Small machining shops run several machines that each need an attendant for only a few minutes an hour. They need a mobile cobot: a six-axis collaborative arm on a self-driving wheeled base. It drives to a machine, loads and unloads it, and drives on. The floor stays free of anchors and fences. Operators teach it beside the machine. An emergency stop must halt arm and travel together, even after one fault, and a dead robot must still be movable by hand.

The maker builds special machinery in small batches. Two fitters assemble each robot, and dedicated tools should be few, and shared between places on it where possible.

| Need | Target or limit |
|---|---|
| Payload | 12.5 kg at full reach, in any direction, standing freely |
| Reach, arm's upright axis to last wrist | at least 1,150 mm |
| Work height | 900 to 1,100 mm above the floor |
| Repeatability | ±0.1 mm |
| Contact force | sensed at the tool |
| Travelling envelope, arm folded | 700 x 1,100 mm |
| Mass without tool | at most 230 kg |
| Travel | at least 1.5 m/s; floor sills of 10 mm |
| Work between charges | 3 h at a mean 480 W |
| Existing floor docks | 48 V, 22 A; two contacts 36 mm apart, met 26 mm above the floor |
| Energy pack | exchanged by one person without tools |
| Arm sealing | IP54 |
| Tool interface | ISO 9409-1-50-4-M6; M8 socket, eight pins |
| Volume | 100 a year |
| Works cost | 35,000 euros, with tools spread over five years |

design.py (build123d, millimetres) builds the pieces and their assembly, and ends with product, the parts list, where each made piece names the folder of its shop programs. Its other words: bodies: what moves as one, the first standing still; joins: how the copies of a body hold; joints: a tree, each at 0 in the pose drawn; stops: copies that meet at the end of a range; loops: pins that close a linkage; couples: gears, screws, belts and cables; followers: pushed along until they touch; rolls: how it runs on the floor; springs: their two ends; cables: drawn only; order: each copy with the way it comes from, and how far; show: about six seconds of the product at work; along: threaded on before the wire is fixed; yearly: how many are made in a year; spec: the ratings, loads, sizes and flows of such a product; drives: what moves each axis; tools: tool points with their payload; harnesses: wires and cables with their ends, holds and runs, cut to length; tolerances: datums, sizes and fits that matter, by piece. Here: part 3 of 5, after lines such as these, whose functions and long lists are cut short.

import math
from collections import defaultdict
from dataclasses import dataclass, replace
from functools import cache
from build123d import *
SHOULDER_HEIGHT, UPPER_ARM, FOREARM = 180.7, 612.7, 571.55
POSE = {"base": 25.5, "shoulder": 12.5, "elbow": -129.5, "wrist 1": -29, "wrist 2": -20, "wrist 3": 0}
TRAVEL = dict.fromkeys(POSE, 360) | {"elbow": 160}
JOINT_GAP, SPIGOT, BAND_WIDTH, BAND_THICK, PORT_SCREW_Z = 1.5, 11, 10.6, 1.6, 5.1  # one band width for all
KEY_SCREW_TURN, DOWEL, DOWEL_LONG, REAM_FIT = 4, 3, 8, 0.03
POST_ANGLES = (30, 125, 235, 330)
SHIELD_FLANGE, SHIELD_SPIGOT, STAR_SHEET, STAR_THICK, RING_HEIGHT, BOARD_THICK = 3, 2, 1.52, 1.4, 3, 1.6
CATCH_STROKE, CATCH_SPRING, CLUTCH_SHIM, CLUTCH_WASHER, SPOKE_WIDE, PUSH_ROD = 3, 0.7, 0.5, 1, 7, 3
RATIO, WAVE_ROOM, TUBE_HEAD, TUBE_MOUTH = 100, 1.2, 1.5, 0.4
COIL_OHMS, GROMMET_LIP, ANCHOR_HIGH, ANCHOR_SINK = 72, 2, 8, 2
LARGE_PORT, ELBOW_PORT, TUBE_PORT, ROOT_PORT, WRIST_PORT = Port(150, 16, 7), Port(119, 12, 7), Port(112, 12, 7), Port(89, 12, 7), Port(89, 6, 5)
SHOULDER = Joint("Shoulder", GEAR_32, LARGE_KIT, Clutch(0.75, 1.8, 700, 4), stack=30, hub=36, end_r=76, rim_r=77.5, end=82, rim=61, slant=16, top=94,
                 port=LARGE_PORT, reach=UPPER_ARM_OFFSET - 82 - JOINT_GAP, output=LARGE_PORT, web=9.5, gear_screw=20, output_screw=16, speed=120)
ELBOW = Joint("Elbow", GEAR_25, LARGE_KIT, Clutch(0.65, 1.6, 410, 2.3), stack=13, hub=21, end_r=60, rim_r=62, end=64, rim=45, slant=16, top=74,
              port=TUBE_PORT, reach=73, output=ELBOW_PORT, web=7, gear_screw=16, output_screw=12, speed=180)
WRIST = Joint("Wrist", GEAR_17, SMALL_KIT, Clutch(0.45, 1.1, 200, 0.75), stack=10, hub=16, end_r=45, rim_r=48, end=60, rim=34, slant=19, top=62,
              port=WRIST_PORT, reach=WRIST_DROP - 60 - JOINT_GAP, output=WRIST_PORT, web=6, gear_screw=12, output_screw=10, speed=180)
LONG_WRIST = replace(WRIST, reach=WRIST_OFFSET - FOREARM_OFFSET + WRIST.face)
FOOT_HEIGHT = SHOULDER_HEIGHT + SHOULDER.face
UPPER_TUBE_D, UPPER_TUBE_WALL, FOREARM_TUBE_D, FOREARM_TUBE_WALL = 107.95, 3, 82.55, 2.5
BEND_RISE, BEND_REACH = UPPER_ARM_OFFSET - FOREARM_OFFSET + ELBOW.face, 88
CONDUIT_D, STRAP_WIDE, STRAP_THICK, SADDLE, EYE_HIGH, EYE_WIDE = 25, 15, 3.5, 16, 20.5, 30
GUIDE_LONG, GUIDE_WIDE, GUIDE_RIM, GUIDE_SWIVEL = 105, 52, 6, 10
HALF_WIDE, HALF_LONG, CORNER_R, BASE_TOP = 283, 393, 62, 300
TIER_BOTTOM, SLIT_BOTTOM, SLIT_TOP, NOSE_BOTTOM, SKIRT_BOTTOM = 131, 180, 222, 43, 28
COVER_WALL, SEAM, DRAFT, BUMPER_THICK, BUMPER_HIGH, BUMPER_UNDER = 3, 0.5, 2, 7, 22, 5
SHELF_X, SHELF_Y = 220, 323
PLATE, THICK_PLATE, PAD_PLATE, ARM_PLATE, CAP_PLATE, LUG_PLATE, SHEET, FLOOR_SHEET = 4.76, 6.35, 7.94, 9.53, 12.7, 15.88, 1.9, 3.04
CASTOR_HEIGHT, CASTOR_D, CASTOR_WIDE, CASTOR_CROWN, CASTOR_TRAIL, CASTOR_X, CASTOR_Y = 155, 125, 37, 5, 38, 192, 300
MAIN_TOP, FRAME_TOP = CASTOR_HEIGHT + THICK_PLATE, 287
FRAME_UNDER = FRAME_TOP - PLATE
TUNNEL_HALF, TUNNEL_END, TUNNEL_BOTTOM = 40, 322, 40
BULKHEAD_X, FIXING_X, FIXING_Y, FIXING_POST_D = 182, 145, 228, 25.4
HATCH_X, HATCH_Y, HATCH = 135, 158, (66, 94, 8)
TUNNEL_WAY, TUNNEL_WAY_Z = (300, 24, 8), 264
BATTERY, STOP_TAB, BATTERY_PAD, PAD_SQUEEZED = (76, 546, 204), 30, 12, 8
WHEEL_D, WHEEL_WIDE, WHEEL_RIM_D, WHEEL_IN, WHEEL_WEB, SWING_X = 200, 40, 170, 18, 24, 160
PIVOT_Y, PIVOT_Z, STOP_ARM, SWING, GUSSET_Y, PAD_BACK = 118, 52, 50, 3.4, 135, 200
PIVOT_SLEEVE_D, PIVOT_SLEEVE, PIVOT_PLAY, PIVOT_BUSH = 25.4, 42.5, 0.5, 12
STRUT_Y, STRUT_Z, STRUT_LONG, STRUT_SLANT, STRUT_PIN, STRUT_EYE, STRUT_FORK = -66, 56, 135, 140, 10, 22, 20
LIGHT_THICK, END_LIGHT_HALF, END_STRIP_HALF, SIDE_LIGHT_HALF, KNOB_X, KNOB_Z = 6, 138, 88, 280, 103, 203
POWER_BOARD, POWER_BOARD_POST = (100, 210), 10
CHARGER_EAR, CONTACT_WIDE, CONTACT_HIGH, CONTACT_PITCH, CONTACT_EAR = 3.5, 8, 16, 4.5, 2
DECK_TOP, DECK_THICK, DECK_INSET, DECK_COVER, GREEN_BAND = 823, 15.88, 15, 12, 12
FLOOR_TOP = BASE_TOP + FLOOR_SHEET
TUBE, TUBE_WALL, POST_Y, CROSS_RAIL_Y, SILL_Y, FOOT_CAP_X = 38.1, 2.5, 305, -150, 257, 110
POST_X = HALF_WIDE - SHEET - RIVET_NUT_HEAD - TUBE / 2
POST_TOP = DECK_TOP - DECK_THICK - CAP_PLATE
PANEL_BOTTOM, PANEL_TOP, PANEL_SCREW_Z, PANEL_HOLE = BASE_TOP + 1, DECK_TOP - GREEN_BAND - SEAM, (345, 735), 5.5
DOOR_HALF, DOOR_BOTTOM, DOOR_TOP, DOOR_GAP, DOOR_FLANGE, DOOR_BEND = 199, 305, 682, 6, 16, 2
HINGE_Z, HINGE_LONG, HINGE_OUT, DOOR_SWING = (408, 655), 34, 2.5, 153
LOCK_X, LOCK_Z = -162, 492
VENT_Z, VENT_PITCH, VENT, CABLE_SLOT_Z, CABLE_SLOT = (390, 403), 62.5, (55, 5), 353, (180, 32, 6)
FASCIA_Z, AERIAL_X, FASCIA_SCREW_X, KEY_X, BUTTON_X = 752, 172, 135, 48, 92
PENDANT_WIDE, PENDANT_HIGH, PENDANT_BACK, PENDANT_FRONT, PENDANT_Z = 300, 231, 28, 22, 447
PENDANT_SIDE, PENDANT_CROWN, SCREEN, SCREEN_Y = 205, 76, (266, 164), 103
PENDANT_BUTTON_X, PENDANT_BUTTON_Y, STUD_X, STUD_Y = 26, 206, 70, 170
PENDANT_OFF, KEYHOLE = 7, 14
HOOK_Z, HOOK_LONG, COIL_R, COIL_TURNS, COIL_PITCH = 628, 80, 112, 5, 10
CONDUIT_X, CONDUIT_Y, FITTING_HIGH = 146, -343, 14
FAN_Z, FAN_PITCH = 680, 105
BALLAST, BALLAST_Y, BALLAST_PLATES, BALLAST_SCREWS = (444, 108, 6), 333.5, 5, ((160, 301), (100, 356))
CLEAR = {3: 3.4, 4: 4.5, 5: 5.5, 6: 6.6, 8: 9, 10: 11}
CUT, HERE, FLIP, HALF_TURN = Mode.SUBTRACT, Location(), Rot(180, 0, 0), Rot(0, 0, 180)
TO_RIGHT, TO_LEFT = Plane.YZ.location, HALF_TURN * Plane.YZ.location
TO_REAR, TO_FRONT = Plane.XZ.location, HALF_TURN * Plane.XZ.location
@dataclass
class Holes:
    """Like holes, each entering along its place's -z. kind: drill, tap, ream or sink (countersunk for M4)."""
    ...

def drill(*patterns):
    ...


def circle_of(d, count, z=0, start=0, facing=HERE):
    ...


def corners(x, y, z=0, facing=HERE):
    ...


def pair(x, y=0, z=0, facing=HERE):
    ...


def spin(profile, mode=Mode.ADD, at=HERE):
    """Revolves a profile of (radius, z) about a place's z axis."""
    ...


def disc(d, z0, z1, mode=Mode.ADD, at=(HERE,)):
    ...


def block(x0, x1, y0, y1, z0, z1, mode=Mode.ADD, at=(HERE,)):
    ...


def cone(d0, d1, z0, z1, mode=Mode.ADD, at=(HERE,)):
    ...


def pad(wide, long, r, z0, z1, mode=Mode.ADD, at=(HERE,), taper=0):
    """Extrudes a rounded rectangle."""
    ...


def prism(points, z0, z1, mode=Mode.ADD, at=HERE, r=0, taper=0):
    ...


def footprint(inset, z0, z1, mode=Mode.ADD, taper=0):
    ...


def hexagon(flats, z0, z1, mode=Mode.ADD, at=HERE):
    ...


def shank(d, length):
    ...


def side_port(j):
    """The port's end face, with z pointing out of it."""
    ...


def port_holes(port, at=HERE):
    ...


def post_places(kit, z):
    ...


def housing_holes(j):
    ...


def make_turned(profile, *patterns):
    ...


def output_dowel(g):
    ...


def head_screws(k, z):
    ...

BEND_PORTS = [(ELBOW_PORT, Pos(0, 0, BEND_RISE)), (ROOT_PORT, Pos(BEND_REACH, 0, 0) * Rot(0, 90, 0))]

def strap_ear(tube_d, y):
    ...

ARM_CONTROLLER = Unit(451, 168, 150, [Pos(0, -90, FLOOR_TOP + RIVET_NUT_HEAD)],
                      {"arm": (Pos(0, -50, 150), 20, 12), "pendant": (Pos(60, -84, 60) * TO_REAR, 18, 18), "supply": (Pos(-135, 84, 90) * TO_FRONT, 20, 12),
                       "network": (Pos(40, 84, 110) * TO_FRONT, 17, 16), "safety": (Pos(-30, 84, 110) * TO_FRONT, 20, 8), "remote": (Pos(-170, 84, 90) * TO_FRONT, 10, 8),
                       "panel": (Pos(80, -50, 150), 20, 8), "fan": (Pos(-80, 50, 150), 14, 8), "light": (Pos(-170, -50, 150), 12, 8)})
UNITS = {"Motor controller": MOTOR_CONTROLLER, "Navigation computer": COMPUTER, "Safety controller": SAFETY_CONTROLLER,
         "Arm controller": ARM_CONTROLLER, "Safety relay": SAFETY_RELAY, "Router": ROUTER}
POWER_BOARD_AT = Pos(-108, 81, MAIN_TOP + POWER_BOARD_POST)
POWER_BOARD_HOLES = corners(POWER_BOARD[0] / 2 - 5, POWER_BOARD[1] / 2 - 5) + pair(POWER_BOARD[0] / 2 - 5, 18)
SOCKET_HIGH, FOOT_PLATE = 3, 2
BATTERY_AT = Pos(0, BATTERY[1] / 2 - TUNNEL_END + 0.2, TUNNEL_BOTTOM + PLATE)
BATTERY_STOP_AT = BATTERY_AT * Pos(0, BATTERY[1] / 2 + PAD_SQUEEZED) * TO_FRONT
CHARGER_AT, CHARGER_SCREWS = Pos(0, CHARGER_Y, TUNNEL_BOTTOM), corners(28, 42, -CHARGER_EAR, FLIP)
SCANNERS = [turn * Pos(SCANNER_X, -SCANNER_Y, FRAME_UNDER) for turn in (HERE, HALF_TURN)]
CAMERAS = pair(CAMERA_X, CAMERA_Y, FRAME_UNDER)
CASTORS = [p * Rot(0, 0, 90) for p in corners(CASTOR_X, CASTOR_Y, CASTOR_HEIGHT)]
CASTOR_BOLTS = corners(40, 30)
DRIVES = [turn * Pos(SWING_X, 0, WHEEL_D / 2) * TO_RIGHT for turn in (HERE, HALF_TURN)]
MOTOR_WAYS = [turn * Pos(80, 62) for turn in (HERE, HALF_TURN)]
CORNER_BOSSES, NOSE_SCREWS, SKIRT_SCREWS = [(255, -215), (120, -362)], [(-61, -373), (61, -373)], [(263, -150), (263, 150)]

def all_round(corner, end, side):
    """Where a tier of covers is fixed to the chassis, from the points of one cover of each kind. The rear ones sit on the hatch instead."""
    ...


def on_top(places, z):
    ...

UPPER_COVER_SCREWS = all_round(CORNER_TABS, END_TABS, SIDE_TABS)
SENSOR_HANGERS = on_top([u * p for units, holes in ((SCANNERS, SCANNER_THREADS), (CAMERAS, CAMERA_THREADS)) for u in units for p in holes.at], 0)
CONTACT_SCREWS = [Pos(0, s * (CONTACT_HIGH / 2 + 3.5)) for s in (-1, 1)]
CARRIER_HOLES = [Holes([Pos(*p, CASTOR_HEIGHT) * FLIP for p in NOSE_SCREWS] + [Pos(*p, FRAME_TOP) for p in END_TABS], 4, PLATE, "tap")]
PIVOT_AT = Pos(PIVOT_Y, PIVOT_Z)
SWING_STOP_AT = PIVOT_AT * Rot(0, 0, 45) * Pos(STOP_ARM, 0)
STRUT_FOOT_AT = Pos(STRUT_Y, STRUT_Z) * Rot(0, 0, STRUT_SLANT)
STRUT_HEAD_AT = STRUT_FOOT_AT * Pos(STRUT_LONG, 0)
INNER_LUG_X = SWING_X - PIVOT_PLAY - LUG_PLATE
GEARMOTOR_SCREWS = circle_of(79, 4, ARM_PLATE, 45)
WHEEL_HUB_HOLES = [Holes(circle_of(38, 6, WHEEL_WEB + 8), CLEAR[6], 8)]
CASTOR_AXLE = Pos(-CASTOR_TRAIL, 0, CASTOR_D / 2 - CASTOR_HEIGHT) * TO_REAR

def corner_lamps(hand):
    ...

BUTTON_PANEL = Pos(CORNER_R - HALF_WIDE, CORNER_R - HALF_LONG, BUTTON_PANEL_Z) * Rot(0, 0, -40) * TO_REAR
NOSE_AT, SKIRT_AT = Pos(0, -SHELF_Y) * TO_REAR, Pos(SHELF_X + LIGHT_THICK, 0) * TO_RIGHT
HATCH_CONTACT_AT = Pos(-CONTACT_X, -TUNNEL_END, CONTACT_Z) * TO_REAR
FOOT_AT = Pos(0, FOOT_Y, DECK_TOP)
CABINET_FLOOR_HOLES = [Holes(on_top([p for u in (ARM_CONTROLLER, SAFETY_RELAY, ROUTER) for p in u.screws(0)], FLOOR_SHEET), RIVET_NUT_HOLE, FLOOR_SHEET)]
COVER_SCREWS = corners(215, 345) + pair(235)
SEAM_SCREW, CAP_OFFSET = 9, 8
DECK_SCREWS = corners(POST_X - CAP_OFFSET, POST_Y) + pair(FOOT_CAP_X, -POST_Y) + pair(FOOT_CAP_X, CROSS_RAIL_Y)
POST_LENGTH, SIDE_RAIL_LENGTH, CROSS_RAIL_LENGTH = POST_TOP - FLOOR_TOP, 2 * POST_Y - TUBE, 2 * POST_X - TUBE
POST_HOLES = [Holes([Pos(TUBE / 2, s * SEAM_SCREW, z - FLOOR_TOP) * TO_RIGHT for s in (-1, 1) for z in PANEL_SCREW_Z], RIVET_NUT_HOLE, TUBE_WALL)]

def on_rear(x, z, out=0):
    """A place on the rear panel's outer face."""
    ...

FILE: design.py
def rear_panel_cuts():
    """Openings as a sketch in (x, height)."""
    with BuildSketch() as cuts:
        with Locations((0, DOOR_TOP + DOOR_GAP)):
            RectangleRounded(2 * (DOOR_HALF + DOOR_GAP), DOOR_TOP, 3, align=(Align.CENTER, Align.MAX))
        for x, d in ((-AERIAL_X, 6.6), (AERIAL_X, 6.6), (-FASCIA_SCREW_X, 5.5), (FASCIA_SCREW_X, 5.5), (KEY_X, 16.3), (BUTTON_X, 16.3)):
            with Locations((x, FASCIA_Z)):
                Circle(d / 2)
    return cuts.sketch


def front_panel_cuts():
    with BuildSketch() as cuts:
        with Locations((0, FAN_Z)):
            with GridLocations(0, 11, 1, 9):
                SlotOverall(90, 6)
            with GridLocations(FAN_PITCH, FAN_PITCH, 2, 2):
                Circle(CLEAR[4] / 2)
    return cuts.sketch


def make_end_panel(cuts):
    with BuildPart() as panel:
        footprint(0, PANEL_BOTTOM, PANEL_TOP)
        footprint(SHEET, PANEL_BOTTOM, PANEL_TOP, CUT)
        split(bisect_by=Plane.XZ.offset(POST_Y + SEAM), keep=Keep.TOP)
        extrude(on_rear(0, 0) * cuts, -SHEET, mode=CUT)
        disc(PANEL_HOLE, -HALF_WIDE, HALF_WIDE, CUT, [Pos(0, -POST_Y - SEAM_SCREW, z) * TO_RIGHT for z in PANEL_SCREW_Z])
    return panel.part


def make_side_panel():
    with BuildPart() as panel:
        pad(2 * (POST_Y - SEAM), PANEL_TOP - PANEL_BOTTOM, 1, 0, SHEET, at=[Pos(0, (PANEL_TOP + PANEL_BOTTOM) / 2)])
        disc(PANEL_HOLE, 0, SHEET, CUT, [p for z in PANEL_SCREW_Z for p in pair(POST_Y - SEAM_SCREW, z)])
    return panel.part


def door_cuts():
    with BuildSketch() as cuts:
        with Locations(*[(k * VENT_PITCH, z) for k in (-1, 0, 1) for z in VENT_Z]):
            SlotOverall(*VENT)
        with Locations((0, CABLE_SLOT_Z)):
            RectangleRounded(*CABLE_SLOT)
        with Locations((LOCK_X, LOCK_Z)):
            Circle(9.65)
        with Locations(*pair(STUD_X, PENDANT_Z + STUD_Y)):
            Circle(3.1)
    return cuts.sketch


def make_door():
    """A sheet whose top and bottom edges are folded in."""
    with BuildPart() as door:
        middle = [Pos(-DOOR_HALF, 50 - HALF_LONG, (DOOR_TOP + DOOR_BOTTOM) / 2) * TO_RIGHT]
        pad(100, DOOR_TOP - DOOR_BOTTOM, 2 + SHEET, 0, 2 * DOOR_HALF, at=middle)
        pad(100 - 2 * SHEET, DOOR_TOP - DOOR_BOTTOM - 2 * SHEET, 2, 0, 2 * DOOR_HALF, CUT, middle)
        split(bisect_by=Plane.XZ.offset(HALF_LONG - DOOR_FLANGE), keep=Keep.TOP)
        extrude(on_rear(0, 0) * door_cuts(), -SHEET, mode=CUT)
    return door.part


def make_pendant_stud():
    neck = PENDANT_OFF + COVER_WALL
    with BuildPart() as stud:
        spin(shank(6, 9) + [(3, 0), (4, 0), (4, neck), (6.5, neck), (6.5, neck + 3), (5, neck + 4.5), (0, neck + 4.5)])
        hexagon(13, 0, PENDANT_OFF - 1)
    return stud.part


def make_door_strike():
    with BuildPart() as strike:
        pad(30, 80, 3, 0, CAP_PLATE)
    return strike.part


def make_lead_hook():
    """The pendant's spare lead hangs on it, inside the door. x points away from the door"""
    with BuildPart() as hook:
        with BuildSketch() as outline:
            Polygon((0, 0), (0, -24), (HOOK_LONG + 10, -10), (HOOK_LONG + 10, 22), (HOOK_LONG, 22), (HOOK_LONG, 0), align=None)
            fillet(outline.vertices().filter_by_position(Axis.X, 1, 100), 4)
        extrude(amount=THICK_PLATE)
    return hook.part


def make_hinge_leaf(side):
    """side 1: on the panel, with the pin; side -1: on the door. The pin's axis is z, the cabinet lies at +y."""
    inside, half = HINGE_OUT + SHEET, HINGE_LONG / 2
    spans = [(-half, -half / 2), (half / 2, half)] if side > 0 else [(0.1 - half / 2, half / 2 - 0.1)]
    with BuildPart() as leaf:
        block(side * 1.2, side * 18, inside, inside + 1.5, -half, half)
        for z0, z1 in spans:
            disc(6, z0, z1)
            block(side * 1.2, side * 2.7, 0, inside, z0, z1)
        if side > 0:
            disc(3, -half, half)
        else:
            block(-18, 0, 0, 10, half / 2 - 0.1, half, CUT, [HERE, Pos(0, 0, 0.1 - 1.5 * half)])
            disc(3.1, -half, half, CUT)
    return leaf.part


LOCK_GRIP = SHEET + CAP_PLATE + 0.6
LOCK_THREAD = Holes([Pos(0, 0, -LOCK_GRIP - 1.8) * FLIP], 4, 10, "tap")


def make_lock_body():
    with BuildPart() as lock:
        spin([(6.1, 0.2 - LOCK_GRIP), (9.5, 0.2 - LOCK_GRIP), (9.5, 0), (14, 0), (12, 3.5), (6.1, 3.5)])
    return lock.part


def make_lock_plug():
    with BuildPart() as plug:
        disc(12, -LOCK_GRIP, 3.6)
        disc(14, 3.6, 4.6)
        block(-0.8, 0.8, -4.5, 4.5, 0, 5, CUT)
        block(-3.5, 3.5, -3.5, 3.5, -LOCK_GRIP - 1.8, -LOCK_GRIP)
        drill(LOCK_THREAD)
    return plug.part


def make_lock_cam():
    with BuildPart() as cam:
        pad(50, 16, 6, -LOCK_GRIP - 2, -LOCK_GRIP, at=[Pos(-16, 0)])
        block(-3.53, 3.53, -3.53, 3.53, -LOCK_GRIP - 2, -LOCK_GRIP, CUT)
    return cam.part


def make_panel_switch(key=False):
    with BuildPart() as switch:
        spin([(0, -22), (8, -22), (8, 0), (9.5, 0), (8.5, 2.5), (0, 3)])
        if key:
            block(-0.8, 0.8, -4.5, 4.5, 0, 4, CUT)
    return switch.part


def make_aerial():
    with BuildPart() as aerial:
        disc(6.35, -10, 0)
        disc(10, 0, 16)
        spin([(0, -6), (5.2, -6), (5.2, 14), (3.2, 78), (2, 80), (0, 80)], at=Pos(0, 0, 13) * Rot(-90, 0, 0))
    return aerial.part


CLIP_EYE, ADHESIVE_CLIP_EYE = Pos(0, -14, 4) * TO_RIGHT, Pos(0, 0, 7) * TO_FRONT


def make_cable_clip():
    with BuildPart() as clip:
        block(-6, 6, -14, 6, 0, 1.5)
        disc(7.6, -6, 6, at=[CLIP_EYE])
        disc(4.2, -6, 6, CUT, [CLIP_EYE])
        disc(5.3, 0, 2, CUT)
    return clip.part


def make_adhesive_clip():
    with BuildPart() as clip:
        pad(15, 25, 2, 0, 2.5)
        disc(10.4, -5, 5, at=[ADHESIVE_CLIP_EYE])
        disc(7.1, -5, 5, CUT, [ADHESIVE_CLIP_EYE])
    return clip.part


TIE_MOUNT_HIGH = 5


def make_tie_mount():
    """The bundle lies on its bridge, along y."""
    with BuildPart() as mount:
        pad(19, 19, 2, 0, 1.5)
        block(-3, 3, -4.5, 4.5, 0, TIE_MOUNT_HIGH)
        block(-3, 3, -2.5, 2.5, 1.5, TIE_MOUNT_HIGH - 1.3, CUT)
    return mount.part

def make_conduit_fitting():
    r = CONDUIT_D / 2
    return make_turned([(r - 3, -18), (r, -18), (r, 0), (r + 5, 0), (r + 4, FITTING_HIGH), (r + 0.2, FITTING_HIGH), (r + 0.2, 4), (r - 3, 4)])


FAN_THREADS = Holes(corners(FAN_PITCH / 2, FAN_PITCH / 2), 4, 10, "tap")


def make_fan():
    with BuildPart() as fan:
        pad(120, 120, 6, -25, 0)
        disc(114, -25, 0, CUT)
        for d in range(102, 50, -16):  # finger guard
            disc(d, -25, -23)
            disc(d - 4, -25, -23, CUT)
        disc(42, -25, -2)
        block(-58, 58, -2, 2, -25, -22, at=[Rot(0, 0, 45), Rot(0, 0, 135)])
        block(18, 55, -11, 11, -0.6, 0.6, at=[Rot(0, 0, 360 * k / 7) * Pos(0, 0, -11) * Rot(35, 0, 0) for k in range(7)])
        drill(FAN_THREADS)
    return fan.part


# ---------------------------------------------------------------- pendant: x across, y up, z out of the door
PENDANT_AT = on_rear(0, PENDANT_Z, PENDANT_OFF)
PENDANT_SCREWS = pair(120, 9) + pair(100, 203)
PENDANT_FACE, PENDANT_GLAND_Z = PENDANT_BACK + PENDANT_FRONT, 15
PENDANT_SEAM = Pos(0, 0, PENDANT_BACK)
PENDANT_GLAND = PENDANT_SEAM * Rot(90 + DRAFT, 0, 0) * Pos(0, PENDANT_GLAND_Z - PENDANT_BACK)
PENDANT_GLAND_HOLE = Holes([PENDANT_GLAND], 12.5, COVER_WALL + 0.2)
PENDANT_HALVES = {"front": (PENDANT_SEAM, PENDANT_FRONT), "back": (PENDANT_SEAM * Rot(0, 180, 0), PENDANT_BACK)}


def pendant_outline(inset, z0, z1, mode=Mode.ADD, at=HERE, taper=0):
    x, top = PENDANT_WIDE / 2 - inset, PENDANT_HIGH - inset
    half = [(x, inset), (x, PENDANT_SIDE - 0.7 * inset), (PENDANT_CROWN - 0.2 * inset, top)]
    prism(half + [(-u, v) for u, v in reversed(half)], z0, z1, mode, at, 20 - inset, taper)


@cache
def pendant_body(half, wall=0, floor=0):
    at, deep = PENDANT_HALVES[half]
    with BuildPart() as body:
        pendant_outline(wall, 0, deep - floor, at=at, taper=DRAFT)
        fillet(body.faces().sort_by(Axis(at))[-1].edges(), 5 - wall)
    return body.part


@cache
def pendant_back_skin():
    feet = pair(STUD_X + 30, 40) + pair(STUD_X + 30, STUD_Y)
    with BuildPart() as skin:
        add(pendant_body("back"))
        cone(9, 8, 0, PENDANT_BACK - COVER_WALL, CUT, PENDANT_SCREWS)
        cone(13.5, 14, -PENDANT_OFF, 0, at=feet)  # they lie against the door
        cone(10.5, 10, -PENDANT_OFF, 0, CUT, feet)
    return skin.part


def make_pendant_back(*holes):
    with BuildPart() as room:
        add(pendant_body("back", COVER_WALL, COVER_WALL - 0.3))
        cone(13.4, 12.4, 0, PENDANT_BACK, CUT, PENDANT_SCREWS)
    with BuildPart() as shell:
        add(pendant_back_skin())
        add(room.part, mode=CUT)
        disc(4, 0, PENDANT_BACK, CUT, PENDANT_SCREWS)
        pad(8.6, KEYHOLE + 8, 4.1, 0, COVER_WALL, CUT, pair(STUD_X, STUD_Y - KEYHOLE / 2))  # keyholes
        disc(14.5, 0, COVER_WALL, CUT, pair(STUD_X, STUD_Y - KEYHOLE))
        drill(*holes)
    return shell.part


@cache
def pendant_front_skin():
    with BuildPart() as skin:
        add(pendant_body("front"))
        pendant_outline(8, PENDANT_FACE - 1, PENDANT_FACE, CUT)  # the face lies inside a raised rim
    return skin.part


def make_pendant_front():
    with BuildPart() as shell:
        add(pendant_front_skin())
        add(pendant_body("front", COVER_WALL, COVER_WALL + 1), mode=CUT)
        cone(7.4, 8, PENDANT_BACK, PENDANT_FACE - 4, at=PENDANT_SCREWS)
        cone(2.9, 2.6, PENDANT_BACK, PENDANT_FACE - 4, CUT, PENDANT_SCREWS)
        pad(*SCREEN, 2, PENDANT_BACK, PENDANT_FACE, CUT, [Pos(0, SCREEN_Y)])
        disc(16.4, PENDANT_BACK, PENDANT_FACE, CUT, pair(PENDANT_BUTTON_X, PENDANT_BUTTON_Y))
    return shell.part


def make_touch_screen():
    with BuildPart() as screen:
        pad(SCREEN[0] + 10, SCREEN[1] + 10, 2, -8, 0)
        pad(SCREEN[0] - 1, SCREEN[1] - 1, 2, 0, 2)
        block(-60, 60, -20, 45, -20, -8)
    return screen.part


def make_stop_button():
    with BuildPart() as button:
        spin([(0, -20), (8, -20), (8, 0), (11, 0), (11, 4), (8, 5), (8, 9), (15, 10), (15, 17), (12, 20), (0, 21)])
    return button.part


def make_gland():
    with BuildPart() as gland:
        spin([(0, -8), (6, -8), (6, 0), (8, 0), (7.5, 5), (5, 20), (0, 20)])
        disc(7.2, -9, 21, CUT)
    return gland.part


# ---------------------------------------------------------------- where each copy goes, in the order of assembly
places, bodies = defaultdict(list), defaultdict(list, chassis=[])
order, joins, joints, loops, couples, followers, drives, stops, springs = ([] for _ in range(9))
benches = [order]
ABOVE, BELOW, REAR, FRONT = (0, 0, 1), (0, 0, -1), (0, -1, 0), (0, 1, 0)


def point(at, *offset):
    return [round(v, 3) for v in (at * Pos(*offset) if offset else at).position]


def direction(at, x=0, y=0, z=1):
    return [round(v, 6) for v in ((at * Pos(x, y, z)).position - at.position).normalized()]


def place(piece, body, *where):
    """Adds copies of a piece to a body, and gives their names."""
    names = [f"{piece}-{len(places[piece]) + k + 1}" for k in range(len(where))]
    places[piece] += where
    bodies[body] += names
    return names


def step(names, way=None, travel=150, **more):
    benches[-1].append({"put": names, **({"from": list(way), "travel": travel} if way else {}), **more})
    return names[0]


def put(piece, body, at, way=None, travel=150, join=None, **more):
    """One copy in a step of its own; join is (kind, the copies it is joined to)."""
    name = step(place(piece, body, at), way, travel, **more)
    joins.extend([name, other, join[0]] for other in (join[1:] if join else ()))
    return name


def screw(piece, body, where, travel=60):
    """Fasteners go in along their own axes; parallel ones share a step."""
    ways = defaultdict(list)
    for name, at in zip(place(piece, body, *where), where):
        ways[tuple(round(v, 4) + 0 for v in direction(at))].append(name)
    return [step(names, way, travel) for way, names in ways.items()][0]


def begin(name):
    """Starts a sub-assembly that is built aside."""
    benches[-1].append({"group": name, "steps": []})
    benches.append(benches[-1][-1]["steps"])


def finish(way=None, travel=250, **more):
    benches.pop()
    step(["@" + benches[-1][-1]["group"]], way, travel, **more)


def hinge(name, on, moves, at, **more):
    joints.append({"name": name, "type": "hinge", "on": on, "moves": moves, "at": point(at), "axis": direction(at), **more})


def beside(side, x, thick):
    """The place of a flat piece that is drawn in side view, and lies from x outward on the right (1) or the left (-1)."""
    return Pos(x if side > 0 else -x - thick, 0, 0) * TO_RIGHT


def outward(side, at):
    """A point of the side view on a swing arm's inner face, with z pointing out of the base."""
    return Pos(side * SWING_X, at.position.X, at.position.Y) * (TO_RIGHT if side > 0 else TO_LEFT)


def build_chassis():
    """MIG-welded from laser-cut plate."""
    floor = put("Tunnel floor", "chassis", Pos(0, 0, TUNNEL_BOTTOM))
    put("Battery stop", "chassis", BATTERY_STOP_AT, ABOVE, join=("weld", floor))
    walls = [put("Tunnel wall", "chassis", Pos(x, 0, 0) * TO_RIGHT, (x / abs(x), 0, 0), join=("weld", floor)) for x in (-TUNNEL_HALF - PLATE, TUNNEL_HALF)]
    main = put("Main plate", "chassis", Pos(0, 0, CASTOR_HEIGHT), ABOVE, join=("weld", *walls))
    for side, turn, wall in zip((-1, 1), (HALF_TURN, HERE), walls):
        lug = put("Inner pivot lug", "chassis", beside(side, INNER_LUG_X, LUG_PLATE), BELOW, join=("weld", main))
        put("Outer pivot lug", "chassis", beside(side, SWING_X + PIVOT_SLEEVE + PIVOT_PLAY, LUG_PLATE), BELOW, join=("weld", main))
        put("Lug gusset", "chassis", turn * Pos(0, side * GUSSET_Y + PLATE / 2) * TO_REAR, BELOW, join=("weld", main, wall, lug))
        put("Strut lug", "chassis", beside(side, SWING_X, ARM_PLATE), BELOW, join=("weld", main))
        for y in (THICK_PLATE - TUNNEL_END, TUNNEL_END):
            put("Front bulkhead" if side * y > 0 else "Bulkhead", "chassis", turn * Pos(0, y) * TO_REAR, ABOVE, join=("weld", main, wall))
    for at in corners(FIXING_X, FIXING_Y, MAIN_TOP):
        put("Fixing post", "chassis", at, ABOVE, join=("weld", main))
    put("Top frame", "chassis", Pos(0, 0, FRAME_UNDER), ABOVE, join=("weld", *walls, *[f"Fixing post-{k + 1}" for k in range(4)]))


def strut_place(side, eye):
    """A strut's end in the middle of the swing arm's plate, with z and the valve pointing into the base."""
    return beside(side, SWING_X, ARM_PLATE) * eye * Pos(0, 0, ARM_PLATE / 2) * (FLIP if side > 0 else HERE)


def fit_strut(side, s, plate):
    arm, cylinder, rod = f"{side} swing arm", f"{side} strut", f"{side} strut rod"
    head, foot = strut_place(s, STRUT_HEAD_AT), strut_place(s, STRUT_FOOT_AT)
    strut = place("Bogie strut", cylinder, head) + place("Bogie strut rod", rod, foot)
    step(strut, path=[[25 * v for v in direction(head, 0, -s, 0)], [0, 0, -CASTOR_HEIGHT]])
    for at, body, eye in ((head, "chassis", f"Strut lug-{1 + (s > 0)}"), (foot, arm, plate)):
        put("Strut pin", body, at * Pos(0, 0, -STRUT_FORK / 2), direction(at), 40, join=("press", eye))
    hinge(cylinder, "chassis", cylinder, head)
    joints.append({"name": rod, "type": "slide", "on": cylinder, "moves": rod, "at": point(foot, 45, 0, 0), "axis": direction(foot, 1, 0, 0), "range": [-10, 10], "holds_by": strut})
    loops.append({"between": [rod, arm], "at": point(foot), "axis": direction(foot)})


def build_wheels():
    stick_tie_mounts("Main plate-1", {"right strut": hanging(104, -40, CASTOR_HEIGHT), "right strut, front": hanging(104, 19, CASTOR_HEIGHT)}, BELOW)
    for side, s, at in zip(("right", "left"), (1, -1), DRIVES):
        arm, wheel, out, pivot = f"{side} swing arm", f"{side} wheel", direction(at), outward(s, PIVOT_AT)
        begin(f"{side} drive")
        plate = put("Swing arm", arm, beside(s, SWING_X, ARM_PLATE))
        put("Castor pad", arm, Pos(0, 0, CASTOR_HEIGHT) * (HERE if s > 0 else Pos(0, 0, PAD_PLATE) * Rot(0, 180, 0)), ABOVE, join=("weld", plate))
        sleeve = put("Pivot sleeve", arm, pivot, out, join=("weld", plate))
        for z, way in ((0, direction(at, z=-1)), (PIVOT_SLEEVE - PIVOT_BUSH, out)):
            put("Pivot bush", arm, pivot * Pos(0, 0, z), way, join=("press", sleeve))
        motor = place("Wheel gearmotor", arm, at) + place("Wheel gearmotor output", wheel, at)
        step(motor, direction(at, z=-1))
        screw("Cap screw M6x20, thread lock", arm, [at * p for p in GEARMOTOR_SCREWS])
        begin(wheel)
        hub = put("Wheel hub", wheel, at)
        put("Tyre", wheel, at, out, join=("glue", hub))
        finish(out)
        screw("Cap screw M6x16, thread lock", wheel, [at * p for p in WHEEL_HUB_HOLES[0].at])
        finish(BELOW)
        screw("Shoulder screw 12x60, thread lock", "chassis", [pivot * Pos(0, 0, -PIVOT_PLAY)], 100)
        stop = screw("Shoulder screw 12x60, thread lock", "chassis", [outward(s, SWING_STOP_AT) * Pos(0, 0, -PIVOT_PLAY)], 100)
        hinge(f"{side} suspension", "chassis", arm, pivot * Pos(0, 0, ARM_PLATE / 2), range=[-SWING, SWING])
        hinge(wheel, arm, wheel, Pos(at.position) * TO_RIGHT)
        stops.extend({"joint": f"{side} suspension", "at": end, "between": [plate, stop]} for end in (-SWING, SWING))
        drives.append({"joint": wheel, "by": motor, "rated": 18, "peak": 50, "speed": 1150, "brake": True})
        fit_strut(side, s, plate)
    for k, at in enumerate(CASTORS, 1):
        fork, wheel, rigid = f"castor {k} fork", f"castor {k} wheel", at.position.Y < 0
        body = "chassis" if rigid else "right swing arm" if at.position.X > 0 else "left swing arm"
        plate = at if rigid else Pos(at.position)
        step(place("Castor plate", body, plate) + place("Castor fork", fork, at) + place("Castor wheel", wheel, at * CASTOR_AXLE), BELOW)
        if rigid:
            screw("Button screw M8x20", body, [at * bolt * Pos(0, 0, THICK_PLATE) for bolt in CASTOR_BOLTS])
        for bolt in (plate * p for p in CASTOR_BOLTS):
            past_the_fork = [[0, 0, -12], [round(bolt.position.X - at.position.X) / 2, 0, 0], [0, 0, -CASTOR_HEIGHT]]
            put("Lock nut M8" if rigid else "Cap screw M8x10, thread lock", body, bolt * Pos(0, 0, -3) * FLIP, path=past_the_fork)
        hinge(f"castor {k} swivel", body, fork, at)
        hinge(wheel, fork, wheel, at * CASTOR_AXLE)


def mount_unit(piece, screws="Button screw M4x8"):
    unit = UNITS[piece]
    step(place(piece, "chassis", *unit.at), ABOVE, 550)
    screw(screws, "chassis", unit.screws(FOOT_PLATE))


tie_mounts = {}


def stick_tie_mounts(on, where, way=None):
    """where: name -> place, with z out of the face. As a rule they come into the base from the side, into the cabinet from above."""
    for name, at in where.items():
        path = [[15 * v for v in direction(at)], [400 * v for v in way or (math.copysign(1, at.position.X), 0, 0)]]
        if at.position.Z > BASE_TOP:
            path[1:] = [[0, math.copysign(60, -at.position.Y), 0], [0, 0, 400]]
        tie_mounts[name] = (put("Tie mount", "chassis", at, join=("glue", on), path=path), at)


def hanging(x, y, z=FRAME_UNDER, turn=0):
    return Pos(x, y, z) * Rot(0, 0, turn) * FLIP


SPINE_TIES = {"right drive": 110, "right release": 86, "front left lights across": 62, "safety": 28, "computer": 2, "scanner 2 across": -22,
              "left encoder": -46, "rear right lights across": -68, "left strut": -90, "left control": -112, "network 2 across": -134}
WALL_TIES = {"battery": (60, 232), "battery, middle": (-60, 232), "charger": (200, 225)}


def build_base_controls():
    stick_tie_mounts("Top frame-1", {name: hanging(0, y, turn=90) for name, y in SPINE_TIES.items()} | {"keypad": hanging(-195, -280), "camera": hanging(76, 256)})
    stick_tie_mounts("Top frame-1", {"battery, tunnel": hanging(0, -190), "battery, rear": hanging(0, -305)}, REAR)
    stick_tie_mounts("Top frame-1", {f"network {k}": hanging(208 * s, -213 * s) for k, s in ((1, 1), (2, -1))})
    stick_tie_mounts("Top frame-1", {f"scanner {k}": hanging(185 * s, -213 * s) for k, s in ((1, 1), (2, -1))})
    stick_tie_mounts("Top frame-1", {("lights", a, b): hanging(164 * a, 254 * b) for a in (-1, 1) for b in (-1, 1)})
    stick_tie_mounts("Tunnel wall-1", {name: Pos(-TUNNEL_HALF - PLATE, y, z) * TO_LEFT * Rot(0, 0, 90) for name, (y, z) in WALL_TIES.items()})
    stick_tie_mounts("Tunnel wall-2", {"right control": Pos(TUNNEL_HALF + PLATE, 85, 232) * TO_RIGHT * Rot(0, 0, 90)})
    for side, facing, wall in ((-1, TO_LEFT, "Tunnel wall-1"), (1, TO_RIGHT, "Tunnel wall-2")):
        put("Tunnel way edging", "chassis", Pos(side * (TUNNEL_HALF + PLATE), 0, TUNNEL_WAY_Z) * facing, (side, 0, 0), 400, join=("glue", wall))
    for at in on_top(MOTOR_WAYS, MAIN_TOP):
        put("Motor way edging", "chassis", at, ABOVE, join=("glue", "Main plate-1"))
    for piece in ("Motor controller", "Navigation computer", "Safety controller"):
        mount_unit(piece)
    screw("Standoff M3x10", "chassis", [POWER_BOARD_AT * p * Pos(0, 0, -POWER_BOARD_POST) for p in POWER_BOARD_HOLES])
    put("Power board", "chassis", POWER_BOARD_AT, ABOVE)
    screw("Cap screw M3x6", "chassis", [POWER_BOARD_AT * p * Pos(0, 0, BOARD_THICK) for p in POWER_BOARD_HOLES])
    put("Charging contacts", "chassis", CHARGER_AT, BELOW)
    screw("Button screw M4x8, thread lock", "chassis", [CHARGER_AT * p for p in CHARGER_SCREWS])
    put("Hatch contact", "chassis", HATCH_CONTACT_AT, REAR)
    screw("Button screw M3x8", "chassis", [HATCH_CONTACT_AT * p * Pos(0, 0, CONTACT_EAR) for p in CONTACT_SCREWS])
    for at in SCANNERS:
        put("Safety laser scanner", "chassis", at, direction(at, 1, 0, 0))
    step(place("Depth camera", "chassis", *CAMERAS), FRONT)
    screw("Button screw M4x12", "chassis", on_top(SENSOR_HANGERS, FRAME_TOP))
    put("Battery pad", "chassis", BATTERY_STOP_AT * Pos(0, 33, -BATTERY_PAD), REAR, 650, join=("glue", "Battery stop-1"))


END_STRIPS = [turn * Pos(0, -TUNNEL_END - PLATE, SLIT_TOP + 2) * TO_REAR for turn in (HERE, HALF_TURN)]
SIDE_STRIPS = [turn * Pos(SHELF_X, 0, SLIT_TOP + 2) * TO_RIGHT for turn in (HERE, HALF_TURN)]
lamps = defaultdict(list)


def light_band_place(turn):
    return turn * Pos(0, -TUNNEL_END - PLATE, KNOB_Z) * TO_REAR


def fit_thumb_screws(turn):
    screw("Thumb screw", "chassis", [light_band_place(turn) * p for p in pair(KNOB_X, 0, LIGHT_THICK)])


def build_base_covers():
    for side, turn, strip in zip(("right", "left"), (HERE, HALF_TURN), SIDE_STRIPS):
        begin(f"{side} skirt")
        skirt = put("Side skirt", "chassis", turn * SKIRT_AT)
        band = put("Side light band", "chassis", turn * Pos(SHELF_X, 0) * TO_RIGHT, direction(turn, -1, 0, 0), join=("glue", skirt))
        put("Side LED strip", "chassis", strip, ABOVE, join=("glue", band))
        finish(direction(turn, 1, 0, 0))
        put("Upper side cover", "chassis", turn, direction(turn, 1, 0, 0))
    put("Battery bar", "chassis", light_band_place(HALF_TURN) * Pos(0, 0, -PLATE), FRONT)
    begin("front light")
    band = put("End light band", "chassis", light_band_place(HALF_TURN))
    put("End LED strip", "chassis", END_STRIPS[1], ABOVE, join=("glue", band))
    finish(FRONT)
    fit_thumb_screws(HALF_TURN)
    put("Nose cover", "chassis", HALF_TURN * NOSE_AT, FRONT)
    for end, turn in (("rear", HERE), ("front", HALF_TURN)):
        for hand, s in (("right", 1), ("left", -1)):
            put(f"Lower corner cover {hand}", "chassis", turn, direction(turn, s, -1, 0), 250)
            begin(f"{end} {hand} corner")
            panel = (end, hand) == ("rear", "left")
            cover = put("Button corner cover" if panel else f"Upper corner cover {hand}", "chassis", turn)
            put(f"Bumper {hand}", "chassis", turn, direction(turn, s, -1, 0), join=("glue", cover))
            for piece, lamp in zip(("Red lamp" if end == "rear" else "White lamp", "White lamp"), corner_lamps(s)):
                lamps[end, hand].append((put(piece, "chassis", turn * lamp, direction(turn * lamp), join=("glue", cover)), turn * lamp))
            if panel:
                joins.append([step(place("Button panel", "chassis", BUTTON_PANEL) + place("Base stop button", "chassis", BUTTON_PANEL), direction(BUTTON_PANEL)), cover, "glue"])
            finish(direction(turn, s, -1, 0))
    put("Upper front cover", "chassis", HALF_TURN, FRONT)
    screw("Tapping screw 3.5x16", "chassis", [p * Pos(0, 0, CASTOR_HEIGHT) * FLIP for p in all_round(CORNER_BOSSES, [], [])])
    screw("Button screw M4x8", "chassis", [p * Pos(0, 0, CASTOR_HEIGHT - COVER_WALL) * FLIP for p in all_round([], NOSE_SCREWS, SKIRT_SCREWS)])
    screw("Button screw M4x8", "chassis", on_top(UPPER_COVER_SCREWS, FRAME_TOP + COVER_WALL))
    put("Top plate", "chassis", Pos(0, 0, BASE_TOP - THICK_PLATE), ABOVE)


def fit_battery():
    """Last of all, as at a change of battery: the pack slides in, and the rear hatch goes on in one piece."""
    put("Battery", "chassis", BATTERY_AT, REAR, 650, join=("rests", "Tunnel floor-1"))
    begin("rear hatch")
    carrier = put("Hatch carrier", "chassis", HERE)
    band = put("End light band", "chassis", light_band_place(HERE), REAR, join=("glue", carrier))
    strip = put("End LED strip", "chassis", END_STRIPS[0], REAR, join=("glue", band))
    joins.append([put("Hatch contact pads", "chassis", HATCH_CONTACT_AT * Pos(0, 0, PLATE), REAR, join=("glue", carrier)), strip, "solder"])
    put("Nose cover", "chassis", NOSE_AT, REAR)
    put("Upper rear cover", "chassis", HERE, REAR)
    screw("Button screw M4x8", "chassis", [p * Pos(0, 0, COVER_WALL) for p in CARRIER_HOLES[0].at])
    finish(REAR)
    fit_thumb_screws(HERE)


CONDUIT_FITTING = Pos(CONDUIT_X, CONDUIT_Y, DECK_TOP + DECK_COVER)
FAN_AT = HALF_TURN * on_rear(0, FAN_Z, -SHEET)
DOOR_AXIS = Pos(DOOR_HALF + DOOR_GAP / 2, -HALF_LONG - HINGE_OUT)
CLIPS = [on_rear(s * FASCIA_SCREW_X, FASCIA_Z, -SHEET) * Rot(0, 180, 0) for s in (-1, 1)]
ADHESIVE_CLIPS = [on_rear(DOOR_HALF + x, z, -SHEET) * Rot(0, 180, 0) for x, z in ((-16, 440), (14, 620))]


def panel_screws(*along):
    screw("Button screw M4x14", "chassis", [Pos(s * HALF_WIDE, y, z) * (TO_RIGHT if s > 0 else TO_LEFT) for s in (-1, 1) for y in along for z in PANEL_SCREW_Z])


def fit_in_panel(piece, thread, body, at, thick=SHEET):
    put(piece, body, at, direction(at))
    screw(f"Panel nut {thread}", body, [at * Pos(0, 0, -thick) * FLIP])


def build_cabinet():
    begin("cabinet frame")  # MIG-welded
    floor = put("Cabinet floor", "chassis", Pos(0, 0, BASE_TOP))
    rails, sills, posts, nuts = [], [], {}, [(floor, Pos(0, 0, BASE_TOP) * p) for p in CABINET_FLOOR_HOLES[0].at]
    for s, turn in ((1, HERE), (-1, HALF_TURN)):
        for y in (-POST_Y, POST_Y):
            posts[s, y] = put("Cabinet post", "chassis", Pos(s * POST_X, y, FLOOR_TOP) * turn, ABOVE, join=("weld", floor))
            put("Post cap", "chassis", Pos(s * POST_X, y, POST_TOP) * turn, ABOVE, join=("weld", posts[s, y]))
            nuts += [(posts[s, y], Pos(s * POST_X, y, FLOOR_TOP) * turn * p) for p in POST_HOLES[0].at]
        sills.append(put("Side sill", "chassis", Pos(s * POST_X, SIDE_RAIL_LENGTH / 2, FLOOR_TOP + TUBE / 2) * TO_REAR, (s, 0, 0), join=("weld", floor, posts[s, -POST_Y], posts[s, POST_Y])))
        rails.append(put("Side rail", "chassis", Pos(s * POST_X, SIDE_RAIL_LENGTH / 2, POST_TOP - TUBE / 2) * TO_REAR, ABOVE, join=("weld", posts[s, -POST_Y], posts[s, POST_Y])))
    for y in (-POST_Y, CROSS_RAIL_Y, POST_Y):
        ends = rails if y == CROSS_RAIL_Y else (posts[1, y], posts[-1, y])
        rail = put("Cross rail", "chassis", Pos(-CROSS_RAIL_LENGTH / 2, y, POST_TOP - TUBE / 2) * TO_RIGHT, ABOVE, join=("weld", *ends))
        for turn in (HERE, HALF_TURN) if y < 0 else ():  # round the arm's foot
            put("Post cap", "chassis", Pos(0, y, POST_TOP) * turn * Pos(FOOT_CAP_X + CAP_OFFSET, 0), ABOVE, join=("weld", rail))
    for y in (-SILL_Y, SILL_Y):  # they take the arm's moment to the four fixing screws
        put("Cross rail", "chassis", Pos(-CROSS_RAIL_LENGTH / 2, y, FLOOR_TOP + TUBE / 2) * TO_RIGHT, ABOVE, 550, join=("weld", floor, *sills))
    for x, y in BALLAST_SCREWS:  # feet of the ballast
        for turn in (HERE, HALF_TURN):
            put("Post cap", "chassis", Pos(0, y, FLOOR_TOP) * turn * Pos(x + CAP_OFFSET, 0), ABOVE, join=("weld", floor))
    for on, at in nuts:
        put("Rivet nut M4", "chassis", at, direction(at), 30, join=("crimp", on))
    finish(ABOVE)
    screw("Cap screw M10x25, thread lock", "chassis", corners(FIXING_X, FIXING_Y, FLOOR_TOP))
    for k in range(BALLAST_PLATES):
        put("Ballast plate", "chassis", Pos(0, 0, FLOOR_TOP + CAP_PLATE + k * LUG_PLATE), path=[[0, 0, 10], [0, 200, 0]])
    ballast_top = FLOOR_TOP + CAP_PLATE + BALLAST_PLATES * LUG_PLATE
    screw("Cap screw M8x90, thread lock", "chassis", [Pos(s * x, y, ballast_top) for x, y in BALLAST_SCREWS for s in (-1, 1)], 120)
    stick_tie_mounts("Cross rail-1", {"bus": Pos(0, TUBE / 2 - POST_Y, POST_TOP - TUBE / 2) * TO_FRONT})
    stick_tie_mounts("Cross rail-2", {f"aerial {k}": hanging(s * AERIAL_X, CROSS_RAIL_Y, POST_TOP - TUBE) for k, s in ((1, -1), (2, 1))})
    stick_tie_mounts("Cabinet post-4", {"fan": Pos(TUBE / 2 - POST_X, POST_Y, 560) * TO_RIGHT})
    for at in pair(HATCH_X, HATCH_Y, FLOOR_TOP):
        put("Hatch edging", "chassis", at, ABOVE, 550, join=("glue", floor))
    put("Arm controller", "chassis", ARM_CONTROLLER.at[0], path=[[0, 0, TUBE + 10], [600, 0, 0]])
    screw("Button screw M4x14", "chassis", ARM_CONTROLLER.screws(FOOT_PLATE))
    for piece in ("Safety relay", "Router"):
        mount_unit(piece, "Button screw M4x14")
    deck = put("Deck", "chassis", Pos(0, 0, DECK_TOP - DECK_THICK), ABOVE)
    screw("Cap screw M8x25, thread lock", "chassis", on_top(DECK_SCREWS, DECK_TOP))
    put("Bus way edging", "chassis", FOOT_AT, ABOVE, join=("glue", deck))
    put("Deck LED strip", "chassis", Pos(0, 0, DECK_TOP - 11), ABOVE, join=("glue", deck))

    begin("rear panel")  # hinge leaves, hook and strike are welded on
    panel = put("Rear panel", "chassis", HERE)
    strike = put("Door strike", "chassis", on_rear(-DOOR_HALF - DOOR_GAP, LOCK_Z, -SHEET - CAP_PLATE), FRONT, join=("weld", panel))
    leaves = [place("Hinge frame leaf", "chassis", DOOR_AXIS * Pos(0, 0, z)) + place("Hinge door leaf", "door", DOOR_AXIS * Pos(0, 0, z)) for z in HINGE_Z]
    for both in leaves:
        joins.append([step(both, FRONT), panel, "weld"])
    door = put("Door", "door", HERE, path=[[-1, 0, 0], [0, -100, 0]], join=("weld", *[both[1] for both in leaves]))
    put("Lead hook", "door", Pos(-THICK_PLATE / 2, SHEET - HALF_LONG, HOOK_Z) * TO_RIGHT, FRONT, join=("weld", door))
    put("Door slot edging", "door", on_rear(0, CABLE_SLOT_Z, -SHEET) * FLIP, FRONT, join=("glue", door))
    lock_at = on_rear(LOCK_X, LOCK_Z)
    lock = place("Cam lock", "door", lock_at) + place("Lock plug", "lock cam", lock_at)
    step(lock, REAR)
    screw("Panel nut M19", "door", [lock_at * Pos(0, 0, -SHEET) * FLIP])
    put("Lock cam", "lock cam", lock_at, FRONT)
    screw("Button screw M4x8, thread lock", "lock cam", [lock_at * Pos(0, 0, -LOCK_GRIP - 2) * FLIP])
    screw("Pendant stud", "door", [on_rear(s * STUD_X, PENDANT_Z + STUD_Y) for s in (-1, 1)])
    screw("Nut M6", "door", [on_rear(s * STUD_X, PENDANT_Z + STUD_Y, -SHEET) * FLIP for s in (-1, 1)])
    for piece, thread, x in (("Aerial", "SMA", -AERIAL_X), ("Aerial", "SMA", AERIAL_X), ("Key switch", "M16", KEY_X), ("Green button", "M16", BUTTON_X)):
        fit_in_panel(piece, thread, "chassis", on_rear(x, FASCIA_Z))
    for at, body, on in zip(ADHESIVE_CLIPS, ("door", "chassis"), (door, panel)):
        put("Adhesive clip", body, at, FRONT, join=("glue", on))
    step(place("Cable clip", "chassis", *CLIPS), FRONT)
    screw("Button screw M5x10", "chassis", [on_rear(s * FASCIA_SCREW_X, FASCIA_Z) for s in (-1, 1)])
    screw("Nut M5", "chassis", [at * Pos(0, 0, 1.5) for at in CLIPS])
    finish(REAR)
    hinge("door", "chassis", "door", DOOR_AXIS * Pos(0, 0, HINGE_Z[0]), range=[0, DOOR_SWING], after={"door lock": 90}, holds_by="hand")
    hinge("door lock", "door", "lock cam", lock_at, range=[0, 90], holds_by=lock)
    stops.append({"joint": "door", "at": 0, "between": [door, strike]})

    begin("front panel")
    put("Front panel", "chassis", HALF_TURN)
    put("Filter fan", "chassis", FAN_AT, REAR)
    screw("Button screw M4x8", "chassis", [FAN_AT * p * Pos(0, 0, SHEET) for p in FAN_THREADS.at])
    finish(FRONT)
    panel_screws(-POST_Y - SEAM_SCREW, POST_Y + SEAM_SCREW)
    begin("deck cover")
    cover = put("Deck cover", "chassis", Pos(0, 0, DECK_TOP))
    put("Green light band", "chassis", Pos(0, 0, DECK_TOP - GREEN_BAND), BELOW, join=("glue", cover))
    fit_in_panel("Conduit fitting", "M25", "chassis", CONDUIT_FITTING, DECK_COVER)
    finish(ABOVE)
    screw("Shoulder screw 5x12", "chassis", on_top(COVER_SCREWS, DECK_TOP))


def close_cabinet():
    for turn in (HERE, HALF_TURN):
        put("Side panel", "chassis", turn * Pos(HALF_WIDE - SHEET, 0) * TO_RIGHT, direction(turn, 1, 0, 0))
    panel_screws(SEAM_SCREW - POST_Y, POST_Y - SEAM_SCREW)


SCREEN_AT = PENDANT_AT * Pos(0, SCREEN_Y, PENDANT_FACE - 4)
STOP_AT, POWER_AT = (PENDANT_AT * p for p in pair(PENDANT_BUTTON_X, PENDANT_BUTTON_Y, PENDANT_FACE - 1))


def build_pendant():
    begin("pendant")
    front = put("Pendant front shell", "pendant", PENDANT_AT)
    put("Touch screen", "pendant", SCREEN_AT, FRONT, join=("glue", front))
    fit_in_panel("Emergency stop button", "M16", "pendant", STOP_AT, COVER_WALL)
    fit_in_panel("Power button", "M16", "pendant", POWER_AT, COVER_WALL)
    begin("pendant back")
    back = put("Pendant back shell", "pendant", PENDANT_AT)
    fit_in_panel("Pendant gland", "M12", "pendant", PENDANT_AT * PENDANT_GLAND, COVER_WALL)
    finish(FRONT)
    screw("Tapping screw 3.5x16", "pendant", [PENDANT_AT * p * Pos(0, 0, PENDANT_BACK - COVER_WALL) * FLIP for p in PENDANT_SCREWS])
    finish(path=[[0, 0, KEYHOLE], [0, -100, 0]])
    joints.append({"name": "pendant", "type": "slide", "on": "door", "moves": "pendant", "at": point(PENDANT_AT, 0, STUD_Y, 0), "axis": list(ABOVE),
                   "range": [0, KEYHOLE / 2], "lifts_off": True})  # the guided half of its lift; it comes off at the whole keyhole's length
    stops.append({"joint": "pendant", "at": 0, "between": [back, "Pendant stud-1"]})


def output_of(at, j, angle):
    return at * Pos(0, 0, j.face) * Rot(0, 0, angle)


# Each joint's housing, and the port that its output flange enters.
J1 = FOOT_AT * Pos(0, 0, SHOULDER_HEIGHT) * Rot(0, 0, POSE["base"])
OUT1, OUT2 = FOOT_AT * Pos(0, 0, FOOT_HEIGHT), J1 * side_port(SHOULDER)
J2 = OUT2 * Pos(0, 0, -SHOULDER.face) * Rot(0, 0, 180 + POSE["shoulder"])
J3 = J2 * Pos(UPPER_ARM, 0, 0) * HALF_TURN
OUT3 = output_of(J3, ELBOW, 180 + POSE["elbow"])
BEND_AT = OUT3 * Pos(0, 0, -BEND_RISE)
J4 = BEND_AT * Pos(FOREARM, 0, 0) * Rot(0, 180, 0)
OUT4 = output_of(J4, WRIST, POSE["wrist 1"] - 90)
J5 = OUT4 * side_port(LONG_WRIST).inverse()
OUT5 = output_of(J5, WRIST, POSE["wrist 2"] - 90)
J6 = OUT5 * side_port(WRIST).inverse()
OUT6 = output_of(J6, WRIST, POSE["wrist 3"] + 90)

# name, size, housing's piece, its place, output's place, body of the housing, body of the output
AXES = [("base", SHOULDER, "Shoulder housing", J1, OUT1, "shoulder", "chassis"),
        ("shoulder", SHOULDER, "Shoulder housing", J2, OUT2, "upper arm", "shoulder"),
        ("elbow", ELBOW, "Elbow housing", J3, OUT3, "upper arm", "forearm"),
        ("wrist 1", WRIST, "Wrist housing", J4, OUT4, "forearm", "wrist 1"),
        ("wrist 2", LONG_WRIST, "Long wrist housing", J5, OUT5, "wrist 1", "wrist 2"),
        ("wrist 3", WRIST, "Wrist housing", J6, OUT6, "wrist 2", "wrist 3")]
UPPER_TUBE_AT, FOREARM_TUBE_AT = J2 * side_port(SHOULDER), BEND_AT * BEND_PORTS[1][1]

# Each conduit holder: its place on the tube, the tube's diameter, and the angle at which its eye is clamped.
UPPER_HOLDERS = [(UPPER_TUBE_AT * Pos(0, 0, z) * Rot(0, 0, a), UPPER_TUBE_D, swivel) for z, a, swivel in ((80, 5, 0), (405, -48, 90))]
FOREARM_HOLDERS = [(FOREARM_TUBE_AT * Pos(0, 0, z) * Rot(0, 0, a), FOREARM_TUBE_D, -GUIDE_SWIVEL) for z, a in ((185, 15), (365, 38))]
WRIST_HOLDER = (OUT6 * Pos(0, 0, -29.7) * Rot(0, 0, 170), WRIST_PORT.d, 90)
modules = {}


def fit_bus_anchor(number):
    name, j, _, at, _, body, _ = AXES[number]
    on_board = at * Pos(0, 0, j.deck + j.kit.board_z + BOARD_THICK) * Rot(0, 0, POST_ANGLES[-1])
    modules[name]["anchor"] = put(f"{j.kit.name} bus anchor", body, on_board, direction(at))
    screw("Button screw M3x12", body, [on_board * Pos(j.kit.post_r, 0, ANCHOR_HIGH - ANCHOR_SINK)], 90)


def build_joint(number, way):
    """Builds one joint module aside, and brings it to the arm."""
    name, j, housing_piece, at, out, body, driven = AXES[number]
    g, k, rotor = j.gear, j.kit, f"{name} rotor"
    up, down, deck = direction(at), direction(at, z=-1), at * Pos(0, 0, j.deck)
    begin(f"{name} joint")
    housing = put(housing_piece, body, at)
    stator = put(f"{j.name} motor stator", body, at * Pos(0, 0, j.stack_z), down, join=("glue", housing))
    begin(f"{name} gear")
    hub = at * Pos(0, 0, j.input_z)
    gear = place(f"{j.name} reducer", body, at * Pos(0, 0, j.seat)) + place(f"{j.name} reducer output", driven, out) + place(f"{j.name} wave generator", rotor, hub)
    step(gear)
    begin(rotor)
    shaft = put(f"{j.name} rotor shaft", rotor, hub)
    tube_bearing = place(f"{k.name} tube bearing outer ring", rotor, hub) + place(f"{k.name} tube bearing inner ring", driven, hub)
    joins.append([step(tube_bearing, down), shaft, "press"])
    magnets = put(f"{j.name} motor rotor", rotor, hub * Pos(0, 0, 1.5), up, join=("glue", shaft))
    finish(up)
    screw(f"Cap screw M{g.input_screw}x{j.hub + 4}, thread lock", rotor, [hub * p for p in circle_of(g.input_circle, 6, j.hub)])
    finish(down)
    screw(f"Cap screw M{g.screw}x{j.gear_screw}, thread lock", body, [at * p * Pos(0, 0, g.flange_thick) for p in housing_holes(j)["gear"].at])
    shield = put(f"{k.name} end shield", body, deck, up)
    put("Lead bush", body, deck * Pos(-k.lead_r, 0, SHIELD_FLANGE), up, join=("snap", shield))
    post = screw(f"Standoff M3x{k.post}", body, [deck * p for p in post_places(k, SHIELD_FLANGE)], 90)
    put(f"{k.name} wave spring", body, deck * Pos(0, 0, -WAVE_ROOM), up)
    joins.append([step(place(f"{k.name} bearing inner ring", rotor, deck) + place(f"{k.name} bearing outer ring", body, deck), up), shaft, "press"])
    guide = deck * Pos(0, -k.catch_r, SHIELD_FLANGE)
    lifter = put(f"{k.name} brake spring", body, guide, up)
    pin = put(f"{k.name} brake pin", f"{name} brake pin", guide * Pos(0, 0, CATCH_SPRING), up)
    put(f"{k.name} shim ring", rotor, deck * Pos(0, 0, k.bearing_wide), up)
    put(f"{j.name} clutch spring", rotor, deck * Pos(0, 0, k.spring_z), up)
    washer = put(f"{k.name} pressure washer", rotor, deck * Pos(0, 0, k.washer_z), up)
    star = put(f"{k.name} brake star", f"{name} brake star", deck * Pos(0, 0, k.star_z), up)
    begin(f"{name} clutch nut")  # it goes on with thread lock
    nut = put(f"{k.name} clutch nut", rotor, deck * Pos(0, 0, k.nut_z))
    put(f"{k.name} motor encoder ring", rotor, deck * Pos(0, 0, k.nut_z + k.nut_flange), up, join=("press", nut))
    finish(up)
    put(f"{j.name} wear ring", body, at * Pos(0, 0, -j.end), down, join=("press", housing))
    begin(f"{name} output")
    flange = put(f"{j.name} output flange", driven, out)
    put("Dowel 3x8", driven, out * output_dowel(g) * Pos(0, 0, -DOWEL_LONG / 2), up, join=("press", flange))
    tube = put(f"{j.name} wire tube", driven, out, down, 200, join=("press", flange))
    finish(down)
    screw(f"Cap screw M{g.screw}x{j.output_screw}, thread lock", driven, [out * p for p in circle_of(g.output_circle, 12, -j.web, 0, FLIP)])
    put(f"{k.name} output encoder ring", driven, deck * Pos(0, 0, k.output_ring_z), up, join=("press", tube))  # a light fit, drawn off for service
    head = put(f"{k.name} encoder head", body, deck, up)
    screw("Cap screw M3x6", body, [deck * p for p in head_screws(k, SHIELD_FLANGE + 2)], 90)
    begin(f"{name} board")
    under = deck * Pos(0, 0, k.board_z)
    board = put(f"{j.name if j is ELBOW else k.name} drive board", body, under)
    coil = under * Pos(0, -k.catch_r, 0)
    brake = place(f"{k.name} brake solenoid", body, coil) + place(f"{k.name} brake plunger", f"{name} brake plunger", coil)
    joins.append([step(brake, down), board, "solder"])
    finish(up)
    screw("Cap screw M3x6", body, [under * p for p in post_places(k, BOARD_THICK)[:-1]], 90)
    modules[name] = {"stator": stator, "head": head, "board": board, "post": post}
    if out is not OUT6:  # the bus through the last tube comes with the tool end
        modules[name]["grommet"] = put(f"{k.name} bus grommet", driven, out * Pos(0, 0, -j.web - TUBE_HEAD), down, 30, join=("press", tube))
        fit_bus_anchor(number)
    finish(way)

    on, moves = (driven, body) if number < 2 else (body, driven)
    hinge(name, on, moves, out, range=[-TRAVEL[name] - POSE[name], TRAVEL[name] - POSE[name]])
    hinge(rotor, body, rotor, hub)
    hinge(f"{name} brake star", rotor, f"{name} brake star", deck * Pos(0, 0, k.star_z), holds_by=[washer, star])  # it slips in a hard stop
    # Without current the spring lifts pin and plunger, and the pin's collar stands among the spokes.
    for part, more in (("plunger", {"holds_by": brake}), ("pin", {})):  # the solenoid holds by its current only
        joints.append({"name": f"{name} brake {part}", "type": "slide", "on": body, "moves": f"{name} brake {part}", "at": point(guide), "axis": up, "range": [0, CATCH_STROKE], **more})
    followers.append({"joint": f"{name} brake pin", "between": [pin, brake[1]], "toward": 1})
    springs.append({"copy": lifter, "from": [body, point(guide)], "to": [f"{name} brake pin", point(guide, 0, 0, CATCH_SPRING)]})
    couples.append({"follows": rotor, "drive": name, "ratio": RATIO if number < 2 else -RATIO, "between": [gear[2], gear[1]], "unit": True})
    drives.append({"joint": name, "by": [stator, magnets], "rated": g.rated, "peak": g.peak, "speed": j.speed, "brake": True})


def connect(port, at, body):
    """Screws a port to the spigot in it, and stretches the flat ring over the heads."""
    screw(f"Countersunk screw M4x{port.screw_long}, thread lock", body, port_holes(port, at).at, port.screw_long + 2)
    put(f"Flat ring {port.d}", body, at * Pos(0, 0, -BAND_WIDTH), in_place="opened")  # an endless ring, stretched into place


def eye_of(at, tube_d, swivel):
    return at * Pos(tube_d / 2 + SADDLE, 0) * TO_RIGHT * Rot(0, 0, swivel)


def fit_holder(piece, body, tube, holder, way):
    (at, tube_d, _), eye = holder, eye_of(*holder)
    put(piece, body, at, way, 450, join=("clamp", tube))
    screw("Cap screw M4x18", body, [at * strap_ear(tube_d, -6) * TO_REAR])
    screw("Lock nut M4", body, [at * strap_ear(tube_d, 6) * TO_FRONT])
    put("Conduit guide" if holder is FOREARM_HOLDERS[0] else "Conduit eye", body, eye, direction(eye))
    screw("Tapping screw 3.5x16", body, [eye * Pos(0, 0, 3)])
